Small job shops and prototype departments cut brackets, shims, panels and instrument parts from thin steel, stainless, titanium, copper and brass sheet. They need a precision fibre laser cutting machine that stands in an ordinary workshop. One person loads it from the front, and others work beside it without eye protection. Thin sheet must stay flat while it is cut. Small parts and slag must come out without anyone reaching into the cutting space. The machine arrives complete, with its covers on, and is moved by fork truck.

The maker is a machine tool builder with one portal mill. It has no press tools for large panels, and its fitters align the axes by hand. It plans 200 machines a year.

| Target or limit | Value |
|---|---|
| Largest part | 500 x 500 mm |
| Sheet | 200 to 600 mm wide, up to 15 kg |
| Position accuracy, repeatability | 0.03 mm, 0.01 mm |
| Rapid speed, acceleration in the plane | at least 70 m/min, 8 m/s² |
| Cutting speed, 1 mm stainless | at least 15 m/min |
| Cutting gas | oxygen, nitrogen or air, up to 25 bar |
| Laser | 1 kW at 1080 nm, fibre with QBH plug, bend radius at least 100 mm |
| Loading height | 750 to 1000 mm |
| Size over everything | 2500 wide, 1950 deep, 2100 mm high |
| Mass | 4000 kg at most |
| Supply | 220 V single phase, 50 A fuse |
| Workshop extraction | 1500 m³/h through a 230 mm flexible duct |
| Laser safety | Class 1 in normal use, IEC 60825-1 |
| Transport | fork truck, covers on |

**Design reasoning**

## What the parts and the speed demand

A 500 mm part needs room for lead-ins and a skeleton, so I take a cutting field of 600 x 600 mm. The axes must also stop safely outside it. Sensors switch 5 mm past the field, with 45 mm (Y) and 35 mm (X) left for braking. That gives travels of 700 and 680 mm.

Three load cases size the machine:
- **Acceleration.** I estimate the moving gantry at 110 kg. At 8 m/s² it needs 880 N.
- **Lost drive at full speed.** I allow for 80 m/min, or 1333 mm/s. The gantry then carries ½ x 110 x 1.333² = 98 J into its end stops.
- **Gas pressure.** The cutting head is a pressure vessel with a glass lid.

## Move the light, not the sheet

| Choice | Taken | Alternative | Why it loses |
|---|---|---|---|
| What moves | gantry over a fixed sheet | moving table | at 8 m/s² a loose cut part stays put only with friction above 0.8 |
| Y drive | a screw on each side | one central screw | it would cross the opening where scrap falls |
| Drive type | ball screw, lead 25 | lead 10 | 70 m/min would take 7000 rpm |
| Drive type | preloaded ball screw | rack and pinion | fast enough, but its backlash works against 0.01 mm |
| Guide bed | lapped granite on a welded base | one machined weldment | the guides would sit on welded steel, and the large face would load the only portal mill |
| Loading door | sinks | slides sideways | a 1180 mm leaf beside the doorway would pass even the hood's farther end by about 520 mm, making 2700 mm |
| Loading door | sinks | rises to open | it would hang over the operator's hands |

## Stone, screws and stops

The bed is granite, 1820 x 1320 x 115 mm with a 780 x 904 mm opening: about 0.195 m³, or 570 kg for a dense granite of 2.9 t/m³. It rests on four pads milled level after welding. Jack screws locate it and four M16 screws hold it down.

Each Y unit has two size 20 rails and a 25 x 25 ground screw. A 750 W servo gives 2.39 N m x 2π x 0.9 / 0.025 m = 540 N, so the pair gives 1080 N continuously and 3240 N at peak. At 70 m/min the motors turn at 2800 rpm, under their rated 3000.

A polyurethane strip at each end of each screw takes 70 J in 12 mm. Two of them take 140 J. The gantry brings 98 J and the two screws 27 J (each ½ x ½ x 3.1 x 0.0125² x 335²), which leaves too little for rotors, couplings and a saddle that stands to one side. Stronger buffers must be chosen, and a stop from full speed is still to be tested.

The beam is an aluminium casting, 1435 x 236 x 113 mm, with the X screw sunk in a trough between its rails. Z moves 100 mm, and its motor has a brake because the head would otherwise sink.

## Holding thin sheet flat

Two beams slide on a pair of rails and grip the sheet's side edges. Two air cylinders pull each jaw down with 680 N. The jaws open only 6 mm, too little for a finger.

Two slats carry the middle. Each is 3 mm thick and 63 mm deep below its teeth over most of its length, and sags about 0.1 mm under 100 N spread along it. They lie loose in riders on the same rails, so they can be spread or lifted out.

The sheet plane is 710 (base) + 10 + 115 (bed) + 30 + 20 (fixture) = 885 mm above the floor. Scrap falls through bed and hopper into a drawer that pulls out at the rear.

## Light, gas and fume

The head has a 100 mm collimator and a 150 mm lens, which moves from -15 to +10 mm for focus. A protective window in a drawer, 7 mm thick, takes the gas pressure. At 25 bar over a 27 mm aperture the bending stress in a 5 mm window would be about 1.2 x 2.5 x (13.5/5)² = 22 MPa, which is a lot for quartz: it breaks at about 50 MPa, so the factor would be 2.3 where 4 is usual. At 7 mm it is 1.2 x 2.5 x (13.5/7)² = 11 MPa, a factor of 4.5. The 2 mm more glass lower the focus by 2 x (1 - 1/1.45) = 0.6 mm, which the focus zero in the controller takes up.

A capacitive sensor holds the nozzle gap, so riders and clamp beams stay bare, and the slats are only blackened.

The fume duct sits on a collar on the lower rear hatch. That hatch swings sideways, so the drawer comes out with the duct still on. At 1500 m³/h the collar sees about 10 m/s.

## Closing the box

A welded tube frame carries 2 mm skins. Hatches close on foam and a rebate ring, baffles shut the gap between base and hood, and the door's window filters 1080 nm. Interlocks on the loading door and both rear hatches cut the beam.

Air at 1.6 bar lifts the door with 2 x π x 16² x 0.16 = 257 N. It sinks by its own weight.

## Materials and processes at 200 a year

| Pieces | Material | Process and what it asks |
|---|---|---|
| Base | S235 plate and tube | cut, welded, stress relieved; only the bed pads and foot threads are machined afterwards |
| Bed | granite | sawn, drilled, lapped; threads in glued inserts |
| Beam | A356 | sand cast with 2° draft, aged, milled |
| Motor brackets | cast iron | sand cast, seats milled |
| Y bases | S235 | milled, rail beds ground |
| Carriages, saddle, Z plate and slide, head body | 6061 | milled; mating seats cut together |
| Lens carrier and collimator cell | brass | turned and milled |
| Nozzle | copper | turned |
| Head shell | PC-ABS | moulded with 1° draft and one slide |
| Skins, guards, hatches | DC01 | laser cut, bent or rolled; no press tools |
| Hopper and drawer | DC01 | blackened, because slag would burn paint |
| Door guides | UHMW-PE | sawn, grooved |

Bought: rails, screws, bearings, servos, couplings, drag chains, bellows, cylinders, gas springs, hinges, latches, optics, laser source, valves and electrics.

## Building from the stone up

1. Weld, relieve, mill and paint the base; fit feet, drawer and services.
2. Glue the inserts, lower and bolt the bed, and screw in the hopper through its opening.
3. Fit the fixture and Y bases, the second gauged from the first; then rails, screws and carriages.
4. Add guards and bellows, square the beam, and fit the X drive.
5. Build the head in clean air; mount it and the chains.
6. Lower the hood frame; fit door, panels and hatches, the roof last.
7. Leak-test, tune and cut test shapes. Cables and hoses go in along the way, before covers close over them.

## Check against the brief

| Target | Verdict |
|---|---|
| Part 500 x 500 mm | met: field 600 x 600 mm |
| Sheet 200 to 600 mm, 15 kg | met: the gap between beams adjusts from 108 to 650 mm; 15 kg put about 50 N on each slat, half of what sags it 0.1 mm |
| Thin sheet flat | not shown: under a 600 mm sheet, gripped at its edges, nearly 600 / 3 = 200 mm hang free between slats and beams; the thinnest sheet's sag under gas has to be worked out, and slats added if it is too much |
| 0.03 and 0.01 mm | to be tested; 0.7 m of screw grow 0.008 mm per kelvin, so 4 K use up the 0.03 mm: compensation in the controller, or scales, must be settled first |
| 70 m/min, 8 m/s² | met by calculation: 2800 rpm; 880 N of 1080 N, with the peak left for screw and rotor inertia |
| 15 m/min in 1 mm stainless | to be tested; I estimate 18 or more |
| Gas 25 bar | missed for air: it comes through the regulator that also feeds the 8 bar valves of door and jaws. Cutting air must get its own port and 30 bar hose to the gas valves, which costs a fourth gas port at the rear. Oxygen and nitrogen to be tested: their hoses and valves are rated 30 bar, the 7 mm window needs a proof test |
| Laser and fibre | source and plug met; bend radius to be tested: 115 mm in the middle of the tightest chain, but 115 - 17 + 3 = 101 against its inner wall, and just over 100 in the loop at the saddle; if less is measured, the chain needs a larger radius |
| Loading height | met: 885 mm |
| Size | met: about 2225 x 1751 x 1873 mm over latch handles, collar, stop button and roof screws |
| Mass | met by estimate: 3500 kg |
| Supply | met for the machine alone: 11 + 8.3 + 16 + 2.5 = 37.8 A; open with chiller and extraction fan, 48.5 of 50 A: their rated currents must be confirmed, or they need their own supply |
| Extraction | duct size met; fume capture to be tested |
| Class 1 | to be tested |
| Fork truck | access met: tubes and bearers stand 30 mm below the hood; lift to be tested |

The weak spots still open:
- The fibre must be a type rated for continuous bending at 100 mm, which its maker has yet to confirm.
- With the buffers pressed home the rear Y bellows have 75 mm for a shut length of 72, which the order must fix as a maximum.
- The door has only about 70 N of lift to spare by estimate, which keeps its closing edge gentle but leaves little for sticky guides; their friction must be measured and the regulator set to suit.
- The duct needs about 1 m of slack for the hatch to swing.

Open points, not yet in the model that follows:
- Stronger Y buffers: hold up release, because a drive lost at full speed could overload the present ones. Their energy, size and stroke have to be fixed.
- Separate feed for cutting air: holds up release, because the brief asks for air at 25 bar. All eight places in the rear recess are taken, so a place for the port and the hose's way to the gas valves have to be worked out.

design.py (build123d, millimetres) builds the pieces and their assembly, and ends with product, the parts list, where each made piece names the folder of its shop programs. Its other words: bodies: what moves as one, the first standing still; joins: how the copies of a body hold; joints: a tree, each at 0 in the pose drawn; stops: copies that meet at the end of a range; loops: pins that close a linkage; couples: gears, screws, belts and cables; springs: their two ends; order: each copy with the way it comes from, and how far; show: about six seconds of the product at work; carries: the load of its use; yearly: how many are made in a year; spec: the ratings, loads, sizes and flows of such a product; drives: what moves each axis; tools: tool points with their payload; unit: two parts of one bought reducer or screw; harnesses: wires and cables with their ends, holds and runs, cut to length; tolerances: datums, sizes and fits that matter, by piece. Part 1 of 10:

FILE: design.py
"""Enclosed precision fibre laser cutter, 1 kW, 600 x 600. The service side looks to -y, the operator stands at +y."""

import math
from collections import namedtuple
from functools import cache

from build123d import *


PX, NX, PY, NY, PZ, NZ = (1, 0, 0), (-1, 0, 0), (0, 1, 0), (0, -1, 0), (0, 0, 1), (0, 0, -1)
CUT = Mode.SUBTRACT
G_EIGHTH, G_QUARTER, G_THREE_EIGHTHS, G_HALF = 9.73, 13.16, 16.66, 20.96  # pipe threads
PITCH = {G_EIGHTH: 0.907, G_QUARTER: 1.337, G_THREE_EIGHTHS: 1.337, G_HALF: 1.814, 2.5: 0.45, 3: 0.5, 4: 0.7, 5: 0.8, 6: 1, 8: 1.25, 10: 1.5, 12: 1.75, 16: 2, 30: 3.5}
CLEARANCE = {2.5: 2.9, 3: 3.4, 4: 4.5, 5: 5.5, 6: 6.6, 8: 9, 10: 11, 16: 18}
COUNTERBORE = {3: 6.5, 4: 8, 5: 10, 6: 11, 8: 15}
SLOT_FLOAT = 4  # what a screw can move along the fixing slot of a long bought part
EDGE_BREAK = 0.3  # on cut edges that a hand meets
DOWEL_POSITION = 0.02  # zone of the reamed holes where two dowels locate a piece
CAST_DRAFT, MOULD_DRAFT = 2, 1  # degrees
CLINCH_HOLE, SPIGOT_PLAY = 6.4, 0.03  # for clinch nuts M5; what ball nuts and motor spigots lie under their seats


def pair(half, centre=0):
    return (centre - half, centre + half)


def row(count, step, centre=0):
    return [centre + step * (k - (count - 1) / 2) for k in range(count)]


def grid(xs, ys, zs):
    xs, ys, zs = (v if isinstance(v, (list, tuple)) else [v] for v in (xs, ys, zs))
    return [(x, y, z) for x in xs for y in ys for z in zs]


def ring(d, angles, z=0):
    return [(d / 2 * math.cos(math.radians(a)), d / 2 * math.sin(math.radians(a)), z) for a in angles]


def within(frames, points):
    """The points, as they lie when drawn in each of the frames."""
    return [tuple((frame * Pos(p)).position) for frame in frames for p in points]


def frame(at, x, z):
    return Plane(at, x_dir=x, z_dir=z).location


CORNERS = (45, 135, 225, 315)
MIDDLE = 50  # x of the work area's centre

# Base weldment
BASE_X, BASE_Y, BASE_TOP = 960, 725, 710  # half width, half depth, height
PLATE, DECK_T, DIVIDER, SIDE_TUBE, SIDE_WALL = 25, 30, 20, 100, 10
SKIRT, FLOOR, SOLE_Z, LEG, SOLE = 215, 240, 85, 110, 110
TUBE_X = BASE_X - SIDE_TUBE / 2
INNER_X, INNER_Y, DECK_Z = BASE_X - SIDE_TUBE, BASE_Y - PLATE, BASE_TOP - DECK_T
CHAMBER = pair(450, MIDDLE)  # fume chamber between the partitions
BULKHEAD_Y = 520
RISER_X, DIVIDER_WINDOW = 620, (155, 140, 340)  # where the hoses rise behind the bed; the dividers' windows from the edge, their sill and head
FRONT_WINDOWS, FRONT_WINDOW_Z = [pair(60, 612), pair(100, MIDDLE + 250), pair(100, MIDDLE - 250)], (322, 520)
SOURCE_DIVIDERS, ELECTRIC_DIVIDERS = (-485, 28), pair(600)
FOOT_X, FOOT_Y, FOOT_D, FOOT_THREAD, FOOT_NECK_D, FOOT_NECK, FOOT_H = 905, 675, 115, 30, 54, 46, 122  # wound up by 16, they clear the floor by 13
CASTOR_Y, CASTOR_DROP, TRAIL, WHEEL_D, WHEEL_W = 470, 82, 40, 110, 50
CASTOR_HOLES = grid(pair(32), pair(54), 0)
# Two bearers under the floor plate stand 30 below the hood. Forks meet them first, and two lifting bars pass under the hood in their seats
LIFTING_BEARERS, LIFTING_BARS, LIFTING_BAR_D, LIFTING_SEAT = pair(550), pair(600), 80, 20
BRACKET_W, BRACKET_H, BRACKET_T, BRACKET_REACH, BRACKET_BOLT = 60, 90, 8, 70, 45
SIDE_BRACKET_H, SIDE_BRACKET_REACH = 30, 60
FRONT_BRACKETS, REAR_BRACKETS, SIDE_BRACKETS = (-784, -73, 632), (-784, -560, 632), row(3, 498, 8)
FRONT_PADS = [*grid(pair(775), BASE_Y, 661), *grid(row(3, 707), BASE_Y, 264)]
SIDE_PADS = grid(BASE_X, (-615, -320), 672)

# Bed, hopper and drawer
BED_X, BED_Y, BED_T, BED_PAD = 910, 660, 115, 10
BED_Z = BASE_TOP + BED_PAD
BED_TOP = BED_Z + BED_T
OPENING_X, OPENING_Y, OPENING_R, OPENING_AT = 390, 452, 20, 55  # half sizes, corners, and y of the centre
BED_BOLTS, BED_BOLT_HOLE, BED_BOLT_WELL, BED_BOLT_SINK, BED_BEVEL = grid(pair(836), pair(472), 0), 22, 80, 40, 3
# The burn sheets stand outside the cutting field. They are screwed to the edges of the deck's opening, and come out through the bed's
HOPPER_T, HOPPER_TOP, HOPPER_KNEE, HOPPER_RUN, HOPPER_DROP, HOPPER_SCREWS = 3, -2, -40, 45, 90, grid(pair(250), 0, -DECK_T / 2)
DECK_OPENING_X, DECK_OPENING_Y = OPENING_X - 2, OPENING_Y - 2
SHIELD_Z = (HOPPER_KNEE, BED_TOP + 20 - BASE_TOP)  # before the bed's front edge and the fixture's rail
RUNNER, RUNNER_T, RUNNER_Z, DRAWER_L, DRAWER_H, DRAWER_PLAY = 40, 4, 330, 1200, 100, 8  # the upper runners keep the drawer from tipping
# The drawer runs on two rollers. The skids under its far end stop against them, and are lifted over to take it out
DRAWER_T, DRAWER_HALF, RUNNER_L, SKID_W, SKID_T, SKID_L, ROLLER_D, ROLLER_W = 1.5, 448, 1150, 25, 6, 250, 22, 12
ROLLER_Y, ROLLER_Z = BULKHEAD_Y - RUNNER_L - 20, RUNNER_Z + SKID_T - ROLLER_D / 2
DRAWER_OUT = BULKHEAD_Y - 10 - SKID_L - ROLLER_Y - math.sqrt(SKID_T * (ROLLER_D - SKID_T))
DUCT_W, DUCT_H, DUCT_T, DUCT_HOLES = 1074, 414, 1.5, grid(pair(300), 0, -17)

# Profile rails with square blocks: width, height, waist, screw, hole, counterbore and its depth
RAIL = {20: (20, 17.5, 14.6, 5, 6, 9.5, 8.5), 15: (15, 15, 11, 4, 4.5, 7.5, 5.3)}
# top, underside, width, length, steel length, holes along and across, thread depth
BLOCK = {20: (30, 4.6, 44, 77.5, 50.5, 36, 32, 6), 15: (28, 4.3, 34, 61.4, 39.4, 26, 26, 5)}
RAIL_PITCH, X_RAIL_L, Y_RAIL_L, BLOCK_H, BLOCK_L = 60, 880, 970, BLOCK[20][0], BLOCK[20][3]

# Ball screw drives of X and Y, from the screw's shoulder, z along the thread and y up
SCREW_D, LEAD, SCREW_H, JOURNAL, SCREW_END = 25, 25, 50, 60, 83
OVERRUN = 120  # thread beyond the travel
MOTOR_FACE, COUPLING_AT, COUPLING_L = -130, -61, 59
DRIVE_W, DRIVE_BASE, MOTOR_WALL = 96, 16, 12
NUT_D, NUT_L, NUT_FLANGE, HOUSING_L, HOUSING_TOP = 47, 57, 12, 40, 34
NUT_HOLES = ring(60, (30, 150, 210, 330), HOUSING_L / 2)
HOUSING_HOLES = grid(pair(34), HOUSING_TOP, pair(10))
BUFFER_W, BUFFER_H, BUFFER_L, BUFFER_BACK, BUFFER_STROKE, STOP_FACE, BUFFERS = 80, 14, 25, 2, 12, 2, grid(0, -42, 0)  # a strip on a steel back
NUT_HOME = STOP_FACE + BUFFER_L + HOUSING_L / 2  # the housing's middle, at the near buffers
PAD_FACE, PAD_END = 2 * NUT_HOME - STOP_FACE - OVERRUN, 19  # from the thread's end
BRACKET_HOLES, PAD_HOLES = grid(pair(36), -SCREW_H, (-56, -84)), grid(pair(14), -SCREW_H, -17)
BRACKET_DOWELS, PAD_DOWELS, BRACKET_SEAT, BRACKET_TOP = grid(0, -SCREW_H, (-20, -80)), grid(38, -SCREW_H, -17), -92, 45
CIRCLIP = {20: (19, 1.2, 2.6, 4), 8: (7.6, 0.8, 1.5, 3.2)}  # DIN 471 by shaft: groove, thickness, width, lugs
# BK and BF supports: width, height, axis, ears, top, holes across, screw, BK length, holes along, inner rings, BF length, its bearing
SUPPORT = {20: (88, 60, 34, 50, 52, 70, 8, 35, 19, 47, 26, (20, 42, 12)), 10: (60, 39, 22, 32.5, 34, 46, 6, 25, 13, 34, 20, (8, 22, 7))}
# servo 80 and servo 60: bolt circle, hole, spigot, flange, shaft and its length, body length
SERVO = {80: (90, 6.6, 70, 8, 19, 35, 112), 60: (70, 5.5, 50, 7.5, 14, 30, 115)}

# Y axes, from the middle of each housing's underside
Y_SPAN, Y_W, Y_L, Y_MID, Y_H, Y_BASE, END_T = 1155, 335, 1158, -12, 140, 15, 8
FIELD, FIELD_Y, GANTRY_Y, NOZZLE_AHEAD = 600, 191, 268, 269  # the cutting field and its middle; where the beam is parked, and the nozzle before it
# The limit sensors switch just past the field. From full speed the drives stop Y in 44 and X in 31, short of the buffers
LIMIT_PAST, Y_BRAKING, X_BRAKING = 5, 45, 35
Y_TRAVEL, X_TRAVEL = (FIELD + 2 * (LIMIT_PAST + braking) for braking in (Y_BRAKING, X_BRAKING))
Y_RAILS, Y_BLOCKS = pair(110), pair(75)
Y_RAIL_AT = FIELD_Y - NOZZLE_AHEAD
Y_AHEAD = Y_RAIL_AT + Y_TRAVEL / 2 - GANTRY_Y  # what is left of the travel toward the front
Y_BASE_HOLES = grid(pair(72), row(4, 320), 0)
GUARD_T, GUARD_HOLES = 2, grid(146, row(3, 495), Y_BASE)
Y_DROP, DROP_D, Y_LIFTING_HOLES = (-74, 420, 0), 40, grid(0, pair(200), 0)  # the cables' way down into the base, and threads for eye bolts
CHAIN_DROP, AIR_RISER = (-770, -170, 0), (560, 170, 0)
LEAD_GROOVE, GROOVE_R = (102, 14, 10), 6  # a sensor lead's way under the guard: inner end, width, depth
END_POSTS, END_HOLES_Z, END_SPARE_HOLES = pair(65), (30, 68), grid(pair(105), END_T, 88)
POST_ANGLE, POST_L, POST_FOOT_HOLES = (50, 100, 10), 20, grid(0, -30, Y_BASE)
BELLOWS_H, LAMELLA, LAMELLA_LAP, Y_BELLOWS_Z = 18, 66, 6, 119
Y_FOLDS, X_FOLDS, FOLD_H, FOLD_SHUT, FOLD_OPEN = 36, 42, 14, 1.2, 25  # each fold's depth, and its length when shut and drawn out
FLANGE_T, TAB_Z, CARRIAGE_TABS = 4, -11, pair(115)  # the bellows' flanges and their screws
CARRIAGE_H, CARRIAGE_DECK = 100, SCREW_H - BLOCK_H + HOUSING_TOP
CARRIAGE_BACK, CARRIAGE_HEEL = 76, 50  # above its heels the carriage is set back, so that the rear bellows stack under the beam

# Gantry, from the beam's underside, at the machine's x = 0 and the middle of the beam's width
BEAM_X, BEAM_W, BEAM_H, BEAM_FLOOR, SHOULDER = (-653, 782), 236, 113, 12, 66
BEAM_Z = BED_TOP + Y_BASE + BLOCK_H + CARRIAGE_H
BEAM_HOLES = grid(pair(60), (-65, 78), 0)  # on each carriage
BEAM_DOWEL, BEAM_FLOAT, BEAM_SLOT, BEAM_LIFTING_HOLES = (60, 102, 0), 4, (8.03, 14), [(-445, -80, SHOULDER), (545, 80, SHOULDER)]
TROUGH_W, TROUGH_Z, BEAM_WALL, BEAM_LEDGE, DATUM_H, BEAM_POCKET_ROWS = 104, 8, 8, 6, 3, pair(85)
BEAM_POCKETS = [*(pair(76, x) for x in row(6, 162, MIDDLE)), *(pair(42, x) for x in pair(Y_SPAN / 2, MIDDLE)), (708, 756)]  # between the ribs
SADDLE_X = 363
X_RANGE = pair(X_TRAVEL / 2, MIDDLE - SADDLE_X)
X_RAILS, X_BLOCKS, X_NUT = pair(80), pair(39.5), -58
X_BELLOWS_Z, X_FLANGE_HOLES, SADDLE_TAB_HOLES = 93, grid(pair(95), 0, BELLOWS_H / 2), grid(pair(20), 0, 25)
BELLOWS_PLATE_HOLES = grid(0, pair(111), 80)
BEAM_END_HOLES, FLAG_HOLES, FLAG_Y, FLAG_LIP = grid(0, pair(80), (20, 48)), grid(END_T, pair(25, -10), 22), pair(42, -10), -24
X_TRAY_Z, X_TRAY_HOLES = 34, grid(row(5, 275, 100), -BEAM_W / 2, 56)
X_TRAY_TIES, TIE_SLOT, MAST_TIE = row(4, 300, -140), (8, 4), (39, 95)  # slots for cable ties; on the mast: across, and up its slope
TRAY_T, BOX_TOP = 3, 125

# Drag chains: link height and width, bend radius, bolted end to the bend's centre, where the towed end stands,
# and whether the bolted and the towed end lie on their brackets with the inside of the bend
Y_CHAIN, X_CHAIN, Z_CHAIN = (50, 95, 115, 432, 310, False, False), (64, 85, 135, 487, 290, False, True), (50, 76, 150, 71, -142, True, False)
CHAIN_WALL, LINK, CHAIN_HOLES, TOW_HOLES = 8, 62, grid(12, pair(20), 0), grid(5, pair(20), 0)
TOW_T, TOW_CHEEK, TOW_PLAY, TOW_LAP = 4, 3, 0.2, 20  # the end brackets that tow the chains: floor, cheeks, play, and how far they reach along the last link
COMB_H, COMB_BACK, COMB_TIE = 15.5, 7, 13  # strain relief at the chains' ends
OIL_LANE, SIGNAL_LANE, MOTOR_LANE, HOSE_LANE, FIBRE_LANE = CHAIN_LANES = 27, 18, 3, -13.5, -25.5  # side by side in the Y and X chains
FAR_OIL_LANE, FAR_SENSOR_LANE = FAR_LANES = 51.5, 47  # beside the X chain
Y_TRAY_X, Y_TRAY_HOLES = -780, grid(pair(56), (-60, 560), 0)
TRAY_FLARE, TRAY_LIP = 6, 16  # the walls of the trays are flared, to lead the chains in

# Saddle, from the middle of its underside
SADDLE_W, SADDLE_H, SADDLE_FRONT = 158, 39, 120
COVER_Y, COVER_TOP, COVER_HEM, COVER_CHIN, COVER_SKIRT = (-262, 100), 276, 56, 104, -94
COVER_HOLES, COVER_TAB_HOLES = grid(0, pair(48), 30), grid(0, (-220, 60), 262)
STAND_HOLES, POST_HOLES = grid(pair(20), -9, SADDLE_H), grid(pair(45), -76, SADDLE_H)
# The fibre's loop from the X chain to the Z chain has a radius over 100. It is tied to an ear of the cover, and swings through an arch in the cover's side,
# a notch in the saddle and the post's gate
FIBRE_DOWN, FIBRE_UP = [(-12, -222, 216), (-51, -232, 192), (-77, -237, 155)], [(-85, -196, 54), (-70, -160, 32), (-50, -120, 27), (-29, -83, 41), (-12, -55, 71)]
FIBRE_TIE, FIBRE_SLANT, FIBRE_EAR = (-93.5, -222, 90), 27, 18
FIBRE_ARCH, FIBRE_NOTCH, POST_GATE, SADDLE_POCKET_Z = (-160, 195), ((-38, -4), -72), (34, 104), 24

# Z axis, from the lower edge of the Z plate's front face
Z_PLATE_T, Z_PLATE_H, Z_DROP = 14, 205, 94
Z_RANGE, Z_UNDER, Z_LEAD = (-55, 45), 10, 10  # the nozzle can follow a sheet to 10 under the slats' tips
Z_RAILS, Z_BLOCKS, Z_RAIL_L = pair(48), (66, 158), 260
Z_SCREW_Y, Z_SHOULDER, Z_THREAD, Z_RING = 22, 206, 164.5, 10
Z_HOUSING_L, Z_HOUSING_BACK, Z_NUT_D, Z_NUT_FLANGE = 30, 19, 24, 10
Z_NUT_HOLES, Z_HOUSING_HOLES = ring(32, CORNERS, Z_HOUSING_L), grid(pair(17), 23, (7, 23))
Z_PLATE_HOLES, Z_PLATE_DOWELS = grid((-72, -14, 14, 72), 0, 123), grid(pair(43), 0, 123)
SLIDE_W, SLIDE_Z, SLIDE_Y = 114, (-12, 393), (28, 45, 57)  # rail seat, back and front of the plate
PULLEY_TEETH, BELT_PITCH, BELT_L, PULLEY_AT, PULLEY_HUB, PULLEY_FACE = 30, 3, 300, 247, 7.5, 12.7
BELT_SPAN = (BELT_L - PULLEY_TEETH * BELT_PITCH) / 2
PULLEY_D = PULLEY_TEETH * BELT_PITCH / math.pi - 0.76
Z_MOTOR_FACE, STAND_T, SHAFT_FLAT = 236, 5, 0.5  # the pulleys' set screws bear on flats
MOUNT_HOLES, MAST_HOLES = grid(pair(47), SLIDE_Y[2], (25, 132)), grid(pair(25), SLIDE_Y[2], 162)
MAST_KNEE, MAST_NECK = Vector(0, SLIDE_Y[2], 178), Vector(0, 111, 400)
MAST_FLANGE = (16, 36)  # height at the knee and at the neck: a key passes over the flanges to the head's centring screws
BRACE_W, BRACE_HOLES = 60, grid(pair(18), SLIDE_Y[2], 380)  # a brace ties the mast's head back to the slide

# Cutting head, from the nozzle's tip
HEAD_Y, HEAD_W, HEAD_BACK, HEAD_FRONT, SHELL_FRONT = NOZZLE_AHEAD - SADDLE_FRONT - Z_PLATE_T, 74, -33, 40, 80
CERAMIC_TOP, HOLDER_TOP, BODY_Z, HEAD_BORE = 22, 51, (131, 380), 44
LENS_D, APERTURE, RING_D, RING_H, KEY_SLOT, ORIFICE, NOZZLE_FLATS = 30, 27, 32, 4, 2, 1.4, 19
WINDOW_Z, FOCUS_Z, COLLIMATOR_Z, OPTIC_T = 91, 150, 297, 5
WINDOW_T = 7  # thicker than the lenses, because it holds the gas pressure
DRAWER_Z, DRAWER_W, DRAWER_R, PILOT_H = (86, 104), 38, 6.5, 1
FOCUS_RANGE, ARM_T, CARRIER_L, FOCUS_Y, LEDGE_Z = (-15, 10), 12, 60, 60, (190, 200)  # the carrier is as long as its arm, so that it cannot cock
ARM_Z = BODY_Z[0] - FOCUS_RANGE[0]
CARRIER_MOUTH, CARRIER_RELIEFS, RELIEF_D = FOCUS_Z + 12, grid(pair(9.5), 22, ARM_Z), 7
BODY_HOLES, WINDOW_HOLES = grid(pair(29), HEAD_BACK, (152, 188)), grid(pair(26), pair(25), BODY_Z[0])
SOCKET_HOLES, STEPPER_HOLES = ring(54, CORNERS, BODY_Z[1]), grid(pair(11.5), pair(11.5), 0)
LOWER_HEAD = (pair(33), pair(31))  # section of the window housing and the gas block
DRAWER_HOLES, DRAWER_KNOB, GAS_PORT = [(-33, 0, 79), (-33, 0, 113)], (-39, 0, sum(DRAWER_Z) / 2), (33, -8, 76)
SHELL_WALL, SHELL_Z, SHELL_SLOT = 2, (BODY_Z[0] - 5, BODY_Z[1]), (pair(18), pair(7, FOCUS_Y + 4))
SHELL_CABLE_X, SHELL_CABLE_D, CABLE_SEAL_T = -6, 9, 3
SHELL_CABLES = (SHELL_CABLE_X, sum(SHELL_SLOT[1]) / 2 - HEAD_FRONT - 1, -CABLE_SEAL_T / 2)  # in the seal under the shell's top
SHELL_RIM, GASKET_T, GASKET_W, SHELL_LUG_Z, SHELL_LUG_HOLES = HEAD_FRONT + 1, 1.5, 4, 262, grid(28, HEAD_FRONT, pair(7))  # the shell is dust-tight
LEDGE_HOLES, SHELL_HOLE = grid(pair(19), HEAD_FRONT, sum(LEDGE_Z) / 2), (0, 49, sum(LEDGE_Z) / 2)
SIGHT_W, SIGHT_H, SIGHT_Z, INDEX_L = 18, 8, 178, 14  # window on the focus scale
TICK_W, TICK_DEPTH, TICKS = 0.15, 0.3, [(SIGHT_Z - f, 6 if f % 5 else 12) for f in range(FOCUS_RANGE[0], FOCUS_RANGE[1] + 1)]  # a tick a millimetre
LEDGE_FRONT, SCALE_Y, SCALE_T, SCALE_HOLES = 74.5, 76.5, 1, grid(pair(4), 69, ARM_Z + ARM_T)
# The collimator is shifted by up to 1 each way, which moves the spot by 1.5
CELL_D, CELL_Z, CELL_SPRING_H, CENTRING_Z, CENTRING_ANGLES, CENTRING_PITCH = 38, (COLLIMATOR_Z - 5, COLLIMATOR_Z + 10), 2, 300, (210, 330), 0.5
SPRING_PLUNGER_D = 6  # thread, M
SPRING_PLUNGER_L = 20  # body length, without the nose
SPRING_PLUNGER_NOSE = 2.7  # pin diameter
SPRING_PLUNGER_S = 2.5  # stroke; the nose stands out as far
SPRING_PLUNGER_SLOT = 0  # screwdriver slot's width; 0 with a hexagon socket
SPRING_PLUNGER_HEX = 2  # hexagon socket across flats; 0 with a slot
SPRING_PLUNGER_DEEP = 2  # depth of the slot or socket
WATER_PORTS, WATER_Z = grid(pair(26), 32, BODY_Z[1]), 286
QBH_PORTS, FLOW_OUTLET, FLOW_LEAD = grid(pair(6.5), 30, 39), (0, 0, 82), (0, 13, 72)  # the fibre connector's water nipples, and the flow switch
CONTACT_X, SENSOR_SOCKET_AT, SOCKET_PITCH, COAX_X = -12, (-19, 0, 41), 0.5, -27  # height sensing
CLOCK_PIN, CLOCK_PIN_D, CLOCK_PIN_L, CLOCK_PIN_OUT = (-CONTACT_X, 0, CERAMIC_TOP), 2, 8, 3  # keeps the ceramic ring's pad under the contact pin
BOARD_W, BOARD_L, BOARD_T, BOARD_Z, BOARD_HOLES = 44, 68, 1.6, 341, grid(pair(16), pair(29), 0)
# O-rings of the gas path: bore and cord; their seats are three quarters of the cord deep
NOZZLE_SEAL, HOLDER_SEAL, DRAWER_SEAL, WINDOW_SEAL, SQUEEZED = (13, 1.5), (31, 1.5), (28, 2), (25, 1.5), 0.75
DRAWER_GROOVE = (DRAWER_SEAL[0] - 1.4, DRAWER_SEAL[0] + 2 * DRAWER_SEAL[1] - 0.2)  # in the gas block's top; its outer wall grips the ring
RAMP_L, RAMP_H, DRAWER_KEY, DRAWER_LEAD = 2.5, 0.9, (1.5, 3), 1  # the drawer rides onto the ring; a rebate on one edge lets it in one way only

# Limit and home sensors M8. Those of X and Y stay covered up to the buffers, and past them the axes only creep; that of Z switches 5 before its buffer
SENSOR_L, SENSOR_PITCH, SENSOR_GAP, SENSOR_REACH, SENSOR_RISE = 30, 1, 1, 20, 15
Y_LIMITS = [at + edge for at, edge in zip(pair(FIELD / 2 + LIMIT_PAST, Y_RAIL_AT), (-CARRIAGE_BACK, FLAG_Y[1]))]
X_LIMITS = grid(pair(FIELD / 2 + LIMIT_PAST + round(X_BLOCKS[1] + BLOCK[20][4] / 2), MIDDLE), -BEAM_W / 2, 84)
Z_LIMIT, FOCUS_HOME = (0, -Z_PLATE_T, 193), (27, 64, LEDGE_Z[0])

# Oil: a metering distributor on each carriage and on the saddle feeds four blocks and a nut
OIL_TUBE, OIL_OUTLETS, OIL_INLET, DISTRIBUTOR_HOLES = 4, grid(0, row(5, 15), 32), (-20, 30, 8), grid(0, pair(43), 0)
BLOCK_OIL_PORT, NUT_OIL_PORT, TUBE_WAYS = (BLOCK_L / 2 + 12, 0, 24), (43, -12, 26), grid(42, -35, pair(10))
SADDLE_OIL_PORTS, OIL_FITTING_H = grid(pair(X_BLOCKS[1] + 30), X_RAILS, SADDLE_H), 16
BEAM_OIL_WAYS, TRAY_OIL_WAYS = grid(pair(Y_SPAN / 2, MIDDLE + 20), -BEAM_W / 2, 18), grid(pair(Y_SPAN / 2, MIDDLE - 15), -150, X_TRAY_Z)

# Sheet fixture
FIXTURE_RAIL_L, FIXTURE_RAILS = 816, pair(475)
FIXTURE_PITCH = 2 * RAIL_PITCH  # these rails carry little: every second hole is bolted, and flush caps shut the others
CLAMP_X, CLAMP_TRAVEL, DATUM_TRAVEL = (370, 212), 512, 30  # the datum beam and the far one; run out, each jaw stands 25 beside the field
CLAMP_W, CLAMP_T, CLAMP_L, JAW_T, JAW_BEVEL, JAW_LIFT = 50, 20, 1040, 10, 4, 6  # no finger enters a gap of 6
JAW_STROKE, SHEET_LEAD, TONGUE_W = 10, 3, 12  # the cylinders' stroke; ramps for the sheet; what stands above it at the beams' ends
JAW_L, JAW_SINK = CLAMP_L - 2, 18
CLAMP_CYLINDERS, CYLINDER_SQ, CYLINDER_HOLES = pair(FIELD / 3, FIELD_Y - OPENING_AT), 47, grid(pair(16.25), pair(16.25), 0)  # ISO cylinder 32; both pull beside the sheet
CYLINDER_BOLTS = CYLINDER_HOLES[::3]  # across a diagonal
WORK_EARTH = (CLAMP_W / 2, -395, 8)  # the lug that earths the fixture and the sheet
CLAMP_END_HOLES, LOCK_HOLES, LOCK_X = grid(pair(14), 0, CLAMP_T / 2), grid(0, pair(28), CLAMP_T / 2), -46
RIDER_W, RIDER_L, SLAT_T, SLAT_SLOT, SLAT_Z, SLAT_NOTCH = 16, 36, 3, 3.2, 28, 5
SLAT_KEEL, KEEL_ENDS = 48, (OPENING_Y - 10, OPENING_Y - 60)  # depth of the slats' keels, which hang into the bed's opening
SLATS_X = (CLAMP_X[1] + (BLOCK_L + RIDER_W) / 2, 294)
SHEET_Z = BED_TOP + BLOCK_H + CLAMP_T

# Hood
HOOD_X, HOOD_Y, HOOD_Z, SKIN = (-1112, 1088), 835, (170, 1870), 2
ROOF_R, HEEL_R, SEAM, ROOF_Y = 60, 70, (1018, 1022), 735
TUBE, TUBE_WALL, POST_W, SILL_W, SILL_Z = 40, 3, 100, 80, 215  # tube frame
LINING_X, LINING_Y = (HOOD_X[0] + SKIN, HOOD_X[1] - SKIN), HOOD_Y - SKIN
SILL_X, SILL_TOP, POST_TOP = (LINING_X[0] + 12, LINING_X[1]), SILL_Z + TUBE, HOOD_Z[1] - SKIN - 2 * TUBE
POSTS_X = (LINING_X[0] + POST_W / 2, LINING_X[1] - POST_W / 2)
POST_CLEATS, RAIL_CLEATS, SIDE_CLEATS, ROOF_SCREWS = (320, 1020, 1690), pair(600), row(3, 620), row(3, 990, -50)
WAIST_Z, HEAD_RAIL_Z, SIDE_RAILS_Z, BEARERS_Y = 750, POST_TOP - TUBE / 2, (750, 1600), row(3, 722)
ROOF_HOLES = grid(ROOF_SCREWS, BEARERS_Y[::2], 0) + grid(ROOF_SCREWS[::2], BEARERS_Y[1], 0)  # round the edge
ROOF_HOLE_D = 6.5  # wide for M5: the screws lie up to 2 m apart on a welded frame
RECESS_W, RECESS_H, RECESS_D, RECESS_Z, RECESS_X = 150, 350, 22, 463, (-867, 779)
WATER_SEAT, GAS_SEAT, SOURCE_SEAT, NETWORK_D = 20, 23, 28, 16  # flat seats of the G1/4, G3/8 and G1/2 ports and the network socket, which come through the pan
UTILITY_HOLES = [d + 0.3 for d in (SOURCE_SEAT, WATER_SEAT, WATER_SEAT, GAS_SEAT, SOURCE_SEAT, GAS_SEAT, NETWORK_D, GAS_SEAT)]  # two columns, from below
SWITCH_AT, SWITCH_HOLES, SWITCH_TERMINALS = (-862, -HOOD_Y, 1290), grid(pair(28), pair(28), 0), (0, -22, -56)
BOX_X, BOX_Y, BOX_Z, BOX_WALL, BOX_GLAND = pair(48), (-105, 48), (-80, -SKIN), 3, (0, -116, SWITCH_TERMINALS[2])  # round the main switch
BOX_HOLES, CONDUIT_D = grid(pair(41), (-98, 41), BOX_Z[0])[::3], 27
SCREEN_AT, SCREEN_HOLES, SCREEN_SOCKETS = (-820, HOOD_Y, 1380), grid(pair(185), pair(200), 0), grid(row(3, -50, -20), -140, -58)
STOP_AT, BUTTONS, LAMPS = (-700, HOOD_Y, 1020), grid((-940, -880, -820), HOOD_Y, 1020), grid(row(3, 50, -820), HOOD_Y, 1710)
# A sheet behind the operator's panel, from a door post to the side rails, keeps sparks and dust off screen, buttons and wires
PANEL_GUARD_Y, PANEL_GUARD_T, PANEL_GUARD_Z, PANEL_GUARD_BOLTS = 685, 1.5, (BED_TOP + 2, POST_TOP - 2), (900, 1650)

# Hatches, from the middle of the opening's hinge edge (the lower hatch: its sill), y across the opening, z inward: size along that edge, size across, corner radius
UPPER, LOWER, SIDE = (1414, 860, 44), (1006, 352, 22), (400, 640, 22)
UPPER_GAP, LEAF_GAP, LEAF_Z, LIP, LAP, SEAL_SET_BACK = 5, 3, (-1.5, 0.5), 14, 27, 0.5
PIVOT, HINGES = (-15, 14), {UPPER: pair(500), LOWER: pair(140), SIDE: pair(130)}
LOWER_HINGE_EDGE = Pos(-LOWER[0] / 2, LOWER[1] / 2, 0) * Rot(0, 0, -90)  # this hatch swings sideways, so that the flexible duct stays on its collar
LATCH_IN, SPINDLE_Y, LATCH_HOLES = 45, 22, grid(0, pair(43), 0)
PASS_SLOT = (pair(627), (782, 832))
PORT_D, PORT_Y, COLLAR_L, COLLAR_T, COLLAR_SEAM, PORT_HOLES = 230, 176, 44, 1.5, 0.2, ring(246, (0, 90, 180, 270))
STIFFENER, STIFFENER_WALL, STIFFENER_IN, UPPER_STIFFENERS, LOWER_STIFFENERS = 20, 2, 70, row(3, 338, 397), [LOWER[1] / 2 + y for y in HINGES[LOWER]]
STRUT_FIXED, STRUT_MOVING, STRUT_FORK, STRUT_PLATE, HATCH_OPEN = (464, 62), (130, 55), 12, 12, 90  # the dead point lies 10 degrees from shut
STRUT_X, HINGE_NECK, HINGE_FOOT = UPPER[0] / 2 - STIFFENER_IN + STRUT_PLATE + STRUT_FORK / 2, 8, (36, 64)
STRUT_FITTED = math.dist(STRUT_FIXED, STRUT_MOVING)  # the gas springs stand rod down when the hatch is shut
STRUT_L = 485  # length extended, between the eyes' middles
STRUT_STROKE = 200  # stroke
STRUT_ROD = 8  # rod diameter
STRUT_TUBE = 18  # tube diameter
STRUT_BODY = 242  # tube length
STRUT_PIN = 8.1  # hole in the eye
STRUT_EYE = 16  # eye's outer diameter
STRUT_T = 10  # eye's thickness
STRUT_END = 20  # eye's middle to its shoulder

# Loading door
DOOR_W, DOOR_Z, DOOR_T, DOOR_STROKE, DOOR_Y = 1180, (855, 1455), 3, 580, LINING_Y - 4
DOORWAY, PANE, PANE_T, PANE_Z = (pair(500, MIDDLE), (875, 1435)), (880, 480), 6, 310
DOORWAY_BAR, RAM_SPIGOT = 30, (30, 4)
PANE_HOLES = grid(row(3, 420), 0, pair(220, PANE_Z))
GUIDE_X, GUIDE_W, GUIDE_T = DOOR_W / 2 + 13, 25, 20  # from the post's face; a shim behind each guide takes up the welded frame's error
GUIDE_PLAY, GUIDE_SLOT = 2, (DOOR_Y - DOOR_T - 1.5 - LINING_Y, DOOR_Y + 0.5 - LINING_Y)
GUIDE_L, GUIDE_Z, GUIDE_HOLES = DOOR_Z[1] - DOOR_Z[0] + DOOR_STROKE, (sum(DOOR_Z) - DOOR_STROKE) / 2, grid(0, -14, row(3, 480))
RAM_X, RAM_Y, RAM_FOOT, RAM_BODY = pair(525, MIDDLE), LINING_Y - SILL_W / 2, 12, 94 + DOOR_STROKE
DOOR_BAR = 1.6  # its own regulator: this lifts the door with about 70 N to spare; it sinks by its weight alone, with about 125 N after friction
DOOR_LIFT = round(len(RAM_X) * math.pi * 16**2 * DOOR_BAR / 10)
RAM_BARREL, RAM_FOOT_HOLES = 44, grid(pair(36), 0, 0)
RAM_TOP = SILL_TOP + RAM_FOOT + RAM_BODY + 26 + DOOR_STROKE
# Each lug lies on the flange of a bush, which a nut locks on the rod's thread. It floats there, so that rods and guides do not bind
BUSH_FLANGE, BUSH_FLATS, BUSH_T, BUSH_D, BUSH_H, DOOR_LUG_T, DOOR_LUG_FLOAT, ROD_WASHER_T = 30, 27, 5, 15, 10.3, 5, 2.5, 2.5
DOOR_POSTS_X = pair(GUIDE_X + TUBE / 2, MIDDLE)

# Light baffles between base and hood, and the strips that hold the hood's cables
BAFFLE_X, BAFFLE_Y, BAFFLE_END, BAFFLE_LIP, APRON = BED_X + 3, 713, LINING_Y - TUBE - 1, WAIST_Z - TUBE / 2 - BASE_TOP - 1, (801, 160)
DECK_BAFFLE_HOLES, TUBE_BAFFLE_HOLES = grid(row(3, 520, -50), 682, 0), grid(929, row(3, 630), 0)
BAFFLE_PLAY, EAVES_X = 0.5, (POSTS_X[0], LINING_X[1] - POST_W + TUBE / 2)
STRIP_X, STRIP_Y, STRIP_W, STRIP_PITCH, SHORT_STRIP, LONG_STRIP = -1028, 755, 70, 100, (4, 500), (10, 1270)  # each strip: its ties, and the height of its middle
GROMMETS, GROMMET_HOLE, DECK_DROP = grid(STRIP_X + 14, pair(STRIP_Y - 3), 0), 44, DROP_D + 10
# Where the lines pass the split grommets over the electrical bay, and their sizes
GROMMET_WAYS, FRONT_GROMMET_WAYS = [((0, -3, 1), CONDUIT_D), ((-8, 15, 1), 4.7)], [((-5, 3, 1), 16)]
CHAIN_DROP_WAYS, MOTOR_DROP_WAYS = [((-9, -6, -3), 15.6), ((9, -6, -3), 11.6)], [((-3, 0, -3), 13)]

# Coded magnetic interlocks, from the face that carries the magnet
MAGNET_H, MAGNET_IN, DOOR_MAGNET = 10, STIFFENER_IN + 15, (-565, 0, 565)
INTERLOCK_D, INTERLOCK_FACE, INTERLOCK_SEAT, INTERLOCK_TAIL, INTERLOCK_GLAND = 18, MAGNET_H + 3, 33, 46, (-460, -INNER_Y, 560)

# Lamps, buttons, fan and earth studs
LAMP_L, LAMP_H, LAMP_HOLES, LAMP_SOCKET = 1040, 24, grid(pair(535), 0, 0), (-524, 0, 16)
FAN_AT, FAN_PLATE_T, FAN_DEPTH, FAN_HOLES = (-BASE_X - BRACKET_BOLT - TUBE / 2, 385, 480), 3, 80, grid(pair(52.5), pair(52.5), 0)
STUD_FOOT, LUG_T = 16, 1
BUTTON_COLOURS = {"Reset button": "blue", "Pause button": "black", "Start button": "green"}
LAMP_COLOURS = {"Ready lamp": "green", "Emission lamp": "amber", "Fault lamp": "red"}

# Services
SOURCE_AT, SOURCE_HOLES = (715, sum(SOURCE_DIVIDERS) / 2, FLOOR), grid(pair(120), pair(230), 0)
GAS_PANEL_AT, GAS_PANEL_HOLES, VALVE_HOLES = (935, 160, FLOOR), grid(-25, (30, 175), 0), grid(-3, (20, 130), 70)
OIL_PUMP_AT, OIL_PUMP_HOLES = (CHAMBER[1] + PLATE, 540, 320), grid(0, pair(98.5), 235)
PUMP_OUTLET, VALVE_PORTS, FIBRE_OUTLET = (60, -97, 175), grid(-55, row(4, 32, 74), 58), (90, 130, 148)
ISLAND_AT, ISLAND_HOLES, ISLAND_OUTLETS = (CHAMBER[1] + PLATE, 200, 520), grid(0, pair(62), 0), grid(15, row(3, 22, -11), 52)
ELBOW_REACH, ELBOW_RISE, MOUNT_H = 11, 20, 6  # push-in elbows, and tie mounts
JAW_PORT, RAM_PORT = frame((CYLINDER_SQ / 2, 0, -8), NZ, PX), frame((0, -CYLINDER_SQ / 2, 14), PZ, NY)
UNIT_SOCKETS, UNIT_DEPTH, CONTROLLER_DEPTH, CONTROLLER_ROWS, SOCKET_SINK = pair(19, -38), {"Servo drive": 180, "Z servo drive": 170, "Computer": 80}, 75, pair(15), 2
UNIT_H, UNIT_TIE, BUS_SOCKETS = 168, (56, 74), {"Motion controller": (-45, -20, 45), "Height controller": (-5,)}
SOURCE_WATER, SOURCE_MAINS, SOURCE_CONTROL = grid(205, (20, 60), 40), (-35, 40, 154), (25, 40, 154)
VALVE_SOCKET, ISLAND_SOCKET, PUMP_SOCKET, DUMP_SOCKET = (-22, 146, 80), (15, 35, -44), (119, -40, 175), (45, 45, 56)
AIR_UNIT_X, AIR_UNIT_Z, AIR_UNIT_PORTS, AIR_UNIT_HOLES = 680, 515, grid(pair(78), 0, 40), grid(pair(25), 36, 0)
INLET_HOLE, INLET_THREAD, INLET_L, INLET_CABLE, PORT_L, UTILITY_PORTS = (0, -72, 0), 63, 60, 26, 32, grid(pair(35), row(4, 70), 0)
INLET_NECK, GLAND_NUT, NETWORK_MOUTH = RECESS_D + 2 * SKIN, (42, 20), -SKIN - 3  # the gland's cap nut stands clear of the skin, the network socket of its pan
SHIM_T, BAY_END, BAY_FLOOR_Z, VENT_Y = 3, -740, SILL_Z - BRACKET_T, 305  # shims, peeled to suit; the sheets that close the electrical bay; the doors' vents
BACKPLATE_W, BACKPLATE_H, BACKPLATE_X, BACKPLATE_Z = 2 * (ELECTRIC_DIVIDERS[1] - SHIM_T) - DIVIDER, 360, -700, 425
BACKPLATE_HOLES = grid(pair(BACKPLATE_W / 2), pair(140), 18)
AMPLIFIERS_X, Z_AMPLIFIER_X, COMPUTER_X, UNIT_HOLES = (-510, -420, -330), -255, -110, grid(0, pair(92), 0)
DIN_L, DIN_H, DIN_AT, DIN_HOLES = 540, 7.5, grid(295, (-72, 112), 0), grid(row(3, 250), 0, 0)
RAIL_ROWS = (  # what stands where on the lower and the upper rail
    {"Motion controller": (125,), "Height controller": (225.2,), "Safety relay": (294.2,), "Fuse module": (355.2,), "Terminal": (438.4,), "Earth block": (517.6,), "End stop": (55.8, 544.8)},
    {"Earth block": (57,), "Breaker": (98, 134, 426), "Source breaker": (170,), "Distribution block": (381, 215), "Contactor": (326, 270), "Power supply": (502,), "End stop": (29.8, 548.7)},
)
WIRE_DUCTS = {"Top duct": ((-520, 0), 160, 40, 60), "Middle duct": ((25, 565), 14, 30, 60), "Bottom duct": ((-540, 540), -165, 30, 80)}  # ends, middle, width, height
DUCT_WALL, DUCT_SLOT, DUCT_PITCH = 1.5, 8, 20
# Rows of terminals and sockets: middle, on top (1) or underneath (-1), height over the plate, ways, pitch, size of each way
Row = namedtuple("Row", "x side z ways pitch d")
DRIVE_ROWS = {"mains": Row(8, 1, 30, 1, 0, 16), "safe": Row(0, -1, 66, 1, 0, 22), "bus in": Row(10, -1, 120, 1, 0, 14), "bus out": Row(-10, -1, 120, 1, 0, 14)}
ROWS = {
    "Servo drive": DRIVE_ROWS,
    "Z servo drive": DRIVE_ROWS,
    "Computer": {"supply": Row(70, -1, 66, 1, 0, 12), "network": Row(25, -1, 46, 1, 0, 14), "video": Row(-20, -1, 22, 1, 0, 20), "touch": Row(-65, -1, 22, 1, 0, 16)},
    **dict.fromkeys(("Breaker", "Source breaker"), {"top": Row(0, 1, 30, 2, 17.8, 7), "bottom": Row(0, -1, 30, 2, 17.8, 7)}),
    "Contactor": {"top": Row(0, 1, 80, 2, 17.5, 9), "bottom": Row(0, -1, 80, 2, 17.5, 9), "coil": Row(0, -1, 42, 4, 6, 3)},
    "Distribution block": {"in": Row(0, 1, 80, 2, 17.5, 9), "out": Row(0, 1, 55, 2, 17.5, 9), "tap": Row(0, 1, 30, 2, 17.5, 5), "bottom": Row(0, -1, 30, 6, 7, 5)},
    "Power supply": {"mains": Row(-20, -1, 18, 3, 7.6, 4), "output": Row(20, -1, 47, 2, 7.6, 5)},
    "Fuse module": {"input": Row(15, 1, 47, 2, 7.6, 5), "top": Row(0, 1, 38, 12, 3.5, 2.5), "bottom": Row(0, -1, 66, 4, 3.5, 2.5)},
    "Safety relay": {"inputs": Row(0, 1, 24, 16, 3.5, 2.5), "top": Row(0, 1, 42, 13, 3.5, 2.5), "drives": Row(15, -1, 66, 3, 3.5, 2.5), "source": Row(-15, -1, 46, 6, 3.5, 2.5)},
    "Motion controller": {"top": Row(20, 1, 42, 12, 3.5, 2.5), "source": Row(35, -1, 46, 7, 3.5, 2.5), "valves": Row(-25, -1, 46, 17, 3.5, 2.5)},
    "Height controller": {"top": Row(-10, 1, 42, 2, 3.5, 2.5)},
    "Terminal": {"control": Row(-28, 1, 24, 15, 3.5, 2.5), "safety": Row(26.25, 1, 24, 16, 3.5, 2.5), "front": Row(-14, -1, 24, 23, 3.5, 2.5), "rear": Row(40.25, -1, 24, 8, 3.5, 2.5)},
    "Earth block": {"top": Row(0, 1, 22, 5, 8.2, 6.5), "bottom": Row(0, -1, 22, 1, 0, 6.5)},
}
# Rail devices: width, height, depth from the rail's face, height of the nose, depth of the shoulders
RAIL_SIZES = {
    **dict.fromkeys(("Breaker", "Source breaker"), (35.6, 85, 68, 45, 44)),
    "Contactor": (55, 114, 130, 68, 91), "Distribution block": (54, 90, 92, 50, 86), "Power supply": (85, 125, 128, 110, 115),
    "Fuse module": (54, 90, 80, 50, 70), "Safety relay": (67.5, 100, 115, 70, 95), "Motion controller": (130, 100, CONTROLLER_DEPTH, 60, 60),
    "Height controller": (70, 100, CONTROLLER_DEPTH, 60, 60), "Terminal": (112, 48, 36, 20, 31.5), "Earth block": (46, 58, 44, 26, 36), "End stop": (8, 44, 30, 20, 22),
}
ON_BACKPLATE = [
    *((name, x, y) for (_, y, _), devices in zip(DIN_AT, RAIL_ROWS) for name, places in devices.items() for x in places),
    *(("Servo drive", x, 0) for x in AMPLIFIERS_X), ("Z servo drive", Z_AMPLIFIER_X, 0), ("Computer", COMPUTER_X, 0),
]

# Where the modules stand
Y_UNITS = [Pos(x, 0, BED_TOP) for x in pair(Y_SPAN / 2, MIDDLE)]
Y_DRIVE = frame((0, GANTRY_Y + Y_AHEAD + NUT_HOME, Y_BASE + SCREW_H), PX, NY)
Y_RAIL_SEATS = [frame((x, Y_RAIL_AT, Y_BASE), PY, PZ) for x in Y_RAILS]
Y_SIDES = [Pos(0, Y_MID, 0) * Rot(0, 0, a) for a in (0, 180)]
Y_ENDS = [side * Pos(0, Y_L / 2, 0) for side in Y_SIDES]
CARRIAGES = [unit * Pos(0, GANTRY_Y, Y_BASE + BLOCK_H) for unit in Y_UNITS]
Y_BLOCK_SEATS = [frame(p, NY if p[1] > 0 else PY, PZ) for p in grid(Y_RAILS, Y_BLOCKS, -BLOCK_H)]
Y_HOUSING = frame((0, 0, SCREW_H - BLOCK_H), PX, NY)
Y_DISTRIBUTOR = frame((72, -7.5, CARRIAGE_DECK), PX, NZ)
GANTRY = Pos(0, GANTRY_Y, BEAM_Z)
X_SHOULDER = MIDDLE - X_TRAVEL / 2 + X_NUT - NUT_HOME
X_MOTOR_FACE = X_SHOULDER + MOTOR_FACE
X_DRIVE = frame((X_SHOULDER, 0, BEAM_FLOOR + SCREW_H), PY, PX)
Y_FRONT_GAP, Y_REAR_GAP = Y_L / 2 + Y_MID - GANTRY_Y - BEAM_W / 2, Y_L / 2 - Y_MID + GANTRY_Y - CARRIAGE_BACK  # what the bellows span
X_SHORT_GAP, X_LONG_GAP = BEAM_X[1] - SADDLE_X - SADDLE_W / 2, SADDLE_X - SADDLE_W / 2 - X_MOTOR_FACE - MOTOR_WALL
CARRIAGE_ENDS = [Rot(0, 0, a) * Pos(0, face, Y_BELLOWS_Z - Y_BASE - BLOCK_H) for a, face in ((0, BEAM_W / 2), (180, CARRIAGE_BACK))]
SADDLE_ENDS = [Rot(0, 0, a) * Pos(0, SADDLE_W / 2, X_BELLOWS_Z - SHOULDER - BLOCK_H) for a in (-90, 90)]
X_END_HOLES = within([Pos(0, 0, X_BELLOWS_Z) * Rot(0, 0, 90)], X_FLANGE_HOLES)
X_RAIL_SEATS = [Pos(MIDDLE, y, SHOULDER) for y in X_RAILS]
SADDLE = GANTRY * Pos(SADDLE_X, 0, SHOULDER + BLOCK_H)
X_BLOCK_SEATS = [frame(p, PX if p[0] > 0 else NX, PZ) for p in grid(X_BLOCKS, X_RAILS, -BLOCK_H)]
X_HOUSING = frame((X_NUT, 0, -HOUSING_TOP), PY, PX)
X_NUT_SEAT, X_DISTRIBUTOR = X_HOUSING * Rot(0, 0, 180), Pos(68, -20, SADDLE_H)
Z_ON_SADDLE = Pos(0, SADDLE_FRONT + Z_PLATE_T, -Z_DROP)
Z_UNIT = SADDLE * Z_ON_SADDLE
Z_DRIVE = frame((0, Z_SCREW_Y, Z_SHOULDER), NX, NZ)
Z_HOUSING = Z_DRIVE * Pos(0, 0, Z_RING - 2 + Z_RANGE[1])
Z_GREASE = (SLIDE_W / 2, sum(SLIDE_Y[1:]) / 2, Z_HOUSING.position.Z - Z_HOUSING_L / 2)  # the Z nut's nipple, in the slide's edge
Z_RAIL_SEATS = [frame((x, SLIDE_Y[0], SLIDE_Z[0] + Z_RAIL_L / 2), PZ, NY) for x in Z_RAILS]
Z_BLOCK_SEATS = [frame(p, PZ if p[0] > 0 else NZ, NY) for p in grid(Z_RAILS, SLIDE_Y[0], Z_BLOCKS)]
Z_MOTOR = Pos(0, Z_SCREW_Y - BELT_SPAN, Z_MOTOR_FACE) * Rot(0, 0, 90)
STAND_SEAT = Z_ON_SADDLE * Z_MOTOR
HEAD_ON_Z = Pos(0, HEAD_Y, SHEET_Z - Z_UNDER - Z_RANGE[0] - Z_UNIT.position.Z)
HEAD = Z_UNIT * HEAD_ON_Z
CENTRING_SEATS = [Rot(0, 0, a) * frame((CELL_D / 2, 0, CENTRING_Z), PY, PX) for a in CENTRING_ANGLES]
BOARD_SEAT = frame((0, HEAD_FRONT, BOARD_Z), NX, PY)
Y_TRAY, Y_CHAIN_END = Pos(Y_TRAY_X, 0, BED_TOP), frame((0, -20, TRAY_T), PY, PZ)  # on its tray
X_CHAIN_END = Pos(130, -192, X_TRAY_Z)  # on the gantry
Z_CHAIN_END = frame(MAST_NECK + (0, SKIN + Z_CHAIN[0], 22), PZ, NY)  # on the Z slide
MAST_SLOPE = Plane(MAST_KNEE, x_dir=PX, z_dir=MAST_NECK - MAST_KNEE)

MAST_TIE_SEAT = MAST_SLOPE.location * frame((MAST_TIE[0], SKIN, MAST_TIE[1]), PZ, PY)
FIBRE_TIE_SEAT = frame(FIBRE_TIE, NZ, PX) * Rot(0, 0, FIBRE_SLANT)
FIXTURE_SEATS = [Pos(MIDDLE, OPENING_AT + y, 0) for y in FIXTURE_RAILS]
CLAMPS = [Pos(x, OPENING_AT, BED_TOP + BLOCK_H) for x in CLAMP_X]
HOPPER_ENDS = [Pos(MIDDLE, OPENING_AT, 0) * Rot(0, 0, a) * Pos(0, DECK_OPENING_Y, 0) for a in (0, 180)]
HOPPER_SIDES = [Pos(MIDDLE, OPENING_AT, 0) * Rot(0, 0, a) * Pos(0, DECK_OPENING_X, 0) for a in (90, 270)]
UPPER_HATCH, LOWER_HATCH = frame((82, -HOOD_Y, 1720), PX, PY), frame((48, -HOOD_Y, RECESS_Z - PORT_Y), NX, PY)
DUCTS = [Pos(LOWER_HATCH.position.X, 0, RECESS_Z) * Rot(0, a, 0) * Pos(0, 0, DUCT_H / 2) for a in (0, 180)]
LEFT_DOORS = [frame((HOOD_X[0], -690, 480), NZ, PX), frame((HOOD_X[0], 690, 480), PZ, PX)]
RIGHT_DOORS = [frame((HOOD_X[1], -590, 480), PZ, NX), frame((HOOD_X[1], 750, 480), NZ, NX)]  # the source comes out by the rear one
LATCHES = {
    UPPER: [Pos(0, 681, 0) * Rot(0, 0, a) * Pos(UPPER[0] / 2 - LATCH_IN, 0, 0) for a in (0, 180)],
    LOWER: [Pos(0, 218, 0) * Rot(0, 0, a) * Pos(LOWER[0] / 2 - LATCH_IN, 0, 0) for a in (0, 180)],
    SIDE: [Pos(0, SIDE[1] - LATCH_IN, 0) * Rot(0, 0, 90)],
}
DOOR = Pos(MIDDLE, DOOR_Y - DOOR_T, DOOR_Z[0])
BACKPLATE = frame((BACKPLATE_X, 0, BACKPLATE_Z), NY, NX)
PANS = [frame((x, RECESS_D - LINING_Y, RECESS_Z), PX, NY) for x in RECESS_X]
AIR_UNIT = frame((AIR_UNIT_X, SOURCE_DIVIDERS[1] + DIVIDER / 2, AIR_UNIT_Z), NX, PY)


# Features


def block(x, y, z, mode=Mode.ADD):
    with Locations((min(x), min(y), min(z))):
        Box(abs(x[1] - x[0]), abs(y[1] - y[0]), abs(z[1] - z[0]), align=Align.MIN, mode=mode)


def rods(places, way, d, length, mode=Mode.ADD):
    with Locations(*[Plane(p, z_dir=way) for p in places]):
        Cylinder(d / 2, length, align=(Align.CENTER, Align.CENTER, Align.MIN), mode=mode)


def disc(d, z, mode=Mode.ADD):
    rods([(0, 0, min(z))], PZ, d, abs(z[1] - z[0]), mode)


def holes(places, way, d, depth):
    rods(places, way, d, depth, CUT)


def slotted(places, thread, depth):
    """Fixing slots along x, upward from z = 0."""
    with BuildSketch() as slots:
        with Locations(*places):
            SlotCenterToCenter(SLOT_FLOAT, CLEARANCE[thread])
    extrude(slots.sketch, amount=depth, mode=CUT)


def tapped(places, way, thread, depth, pitch=None):
    """Blind threads, drilled three pitches deeper."""
    pitch = pitch or PITCH[thread]
    holes(places, way, thread, depth)
    holes(places, way, round(thread - pitch, 1), depth + 3 * pitch)


def lead_in(d, z, way, size=1):
    """A chamfer on the mouth of a bore about z that goes this way."""
    with Locations(Plane((0, 0, z), z_dir=way)):
        Cone(d / 2 + size, d / 2, size, align=(Align.CENTER, Align.CENTER, Align.MIN), mode=CUT)


def seal_seat(seal, z, way):
    """The recess about z for an O-ring that holds pressure from within."""
    bore, cord = seal
    holes([(0, 0, z)], way, bore + 2 * cord + 0.2, SQUEEZED * cord)


def counterbored(places, way, thread, depth, sink):
    holes(places, way, CLEARANCE[thread], depth)
    holes(places, way, COUNTERBORE[thread], sink)


def moved(points, x=None, y=None, z=None):
    """The same pattern on another face."""
    return [tuple(old if new is None else new for old, new in zip(p, (x, y, z))) for p in points]


def prism(plane, outline, length):
    """The outline's corners are (u, v), or (u, v, radius)."""
    with BuildPart() as bar:
        with BuildSketch(plane.offset(length[0])) as section:
            Polygon(*[corner[:2] for corner in outline], align=None)
            for u, v, r in (corner for corner in outline if len(corner) == 3):
                fillet(section.vertices().sort_by_distance((u, v))[0], r)
        extrude(amount=length[1] - length[0], dir=plane.z_dir)
    return bar.part


def rounded(plane, u, v, r, length):
    with BuildPart() as bar:
        with BuildSketch(plane.offset(length[0])):
            with Locations((sum(u) / 2, sum(v) / 2)):
                RectangleRounded(u[1] - u[0], v[1] - v[0], r)
        extrude(amount=length[1] - length[0])
    return bar.part


def drafted(plane, u, v, r, height, angle, edge=0):
    """A rounded block that stands on the plane and narrows by the draft; edge: the radius round its top."""
    with BuildPart() as boss:
        with BuildSketch(plane):
            with Locations((sum(u) / 2, sum(v) / 2)):
                RectangleRounded(u[1] - u[0], v[1] - v[0], r)
        extrude(amount=height)
        draft([f for f in boss.faces() if abs(f.normal_at().dot(plane.z_dir)) < 0.5], plane, angle)
        if edge:
            fillet(boss.faces().sort_by(Axis(plane.origin, plane.z_dir))[-1].edges(), edge)
    return boss.part


def lean(height, angle=CAST_DRAFT):
    return height * math.tan(math.radians(angle))


def turned(*outline):
    """A piece turned about z; the outline's corners are (diameter, z), or (diameter, z, radius)."""
    with BuildPart() as piece:
        with BuildSketch(Plane.XZ) as section:
            Polygon(*[(d / 2, z) for d, z, *_ in outline], align=None)
            for d, z, r in (corner for corner in outline if len(corner) == 3):
                fillet(section.vertices().sort_by_distance((d / 2, z))[0], r)
        revolve(axis=Axis.Z)
    return piece.part


def hexagon(flats, z):
    with BuildPart() as bar:
        with BuildSketch(Plane.XY.offset(z[0])):
            RegularPolygon(flats / 2, 6, major_radius=False)
        extrude(amount=z[1] - z[0])
    return bar.part


def box_tube(plane, w, h, wall, length):
    with BuildPart() as tube:
        with BuildSketch(plane.offset(length[0])):
            RectangleRounded(w, h, 1.5 * wall)
            RectangleRounded(w - 2 * wall, h - 2 * wall, 0.5 * wall, mode=CUT)
        extrude(amount=length[1] - length[0])
    return tube.part
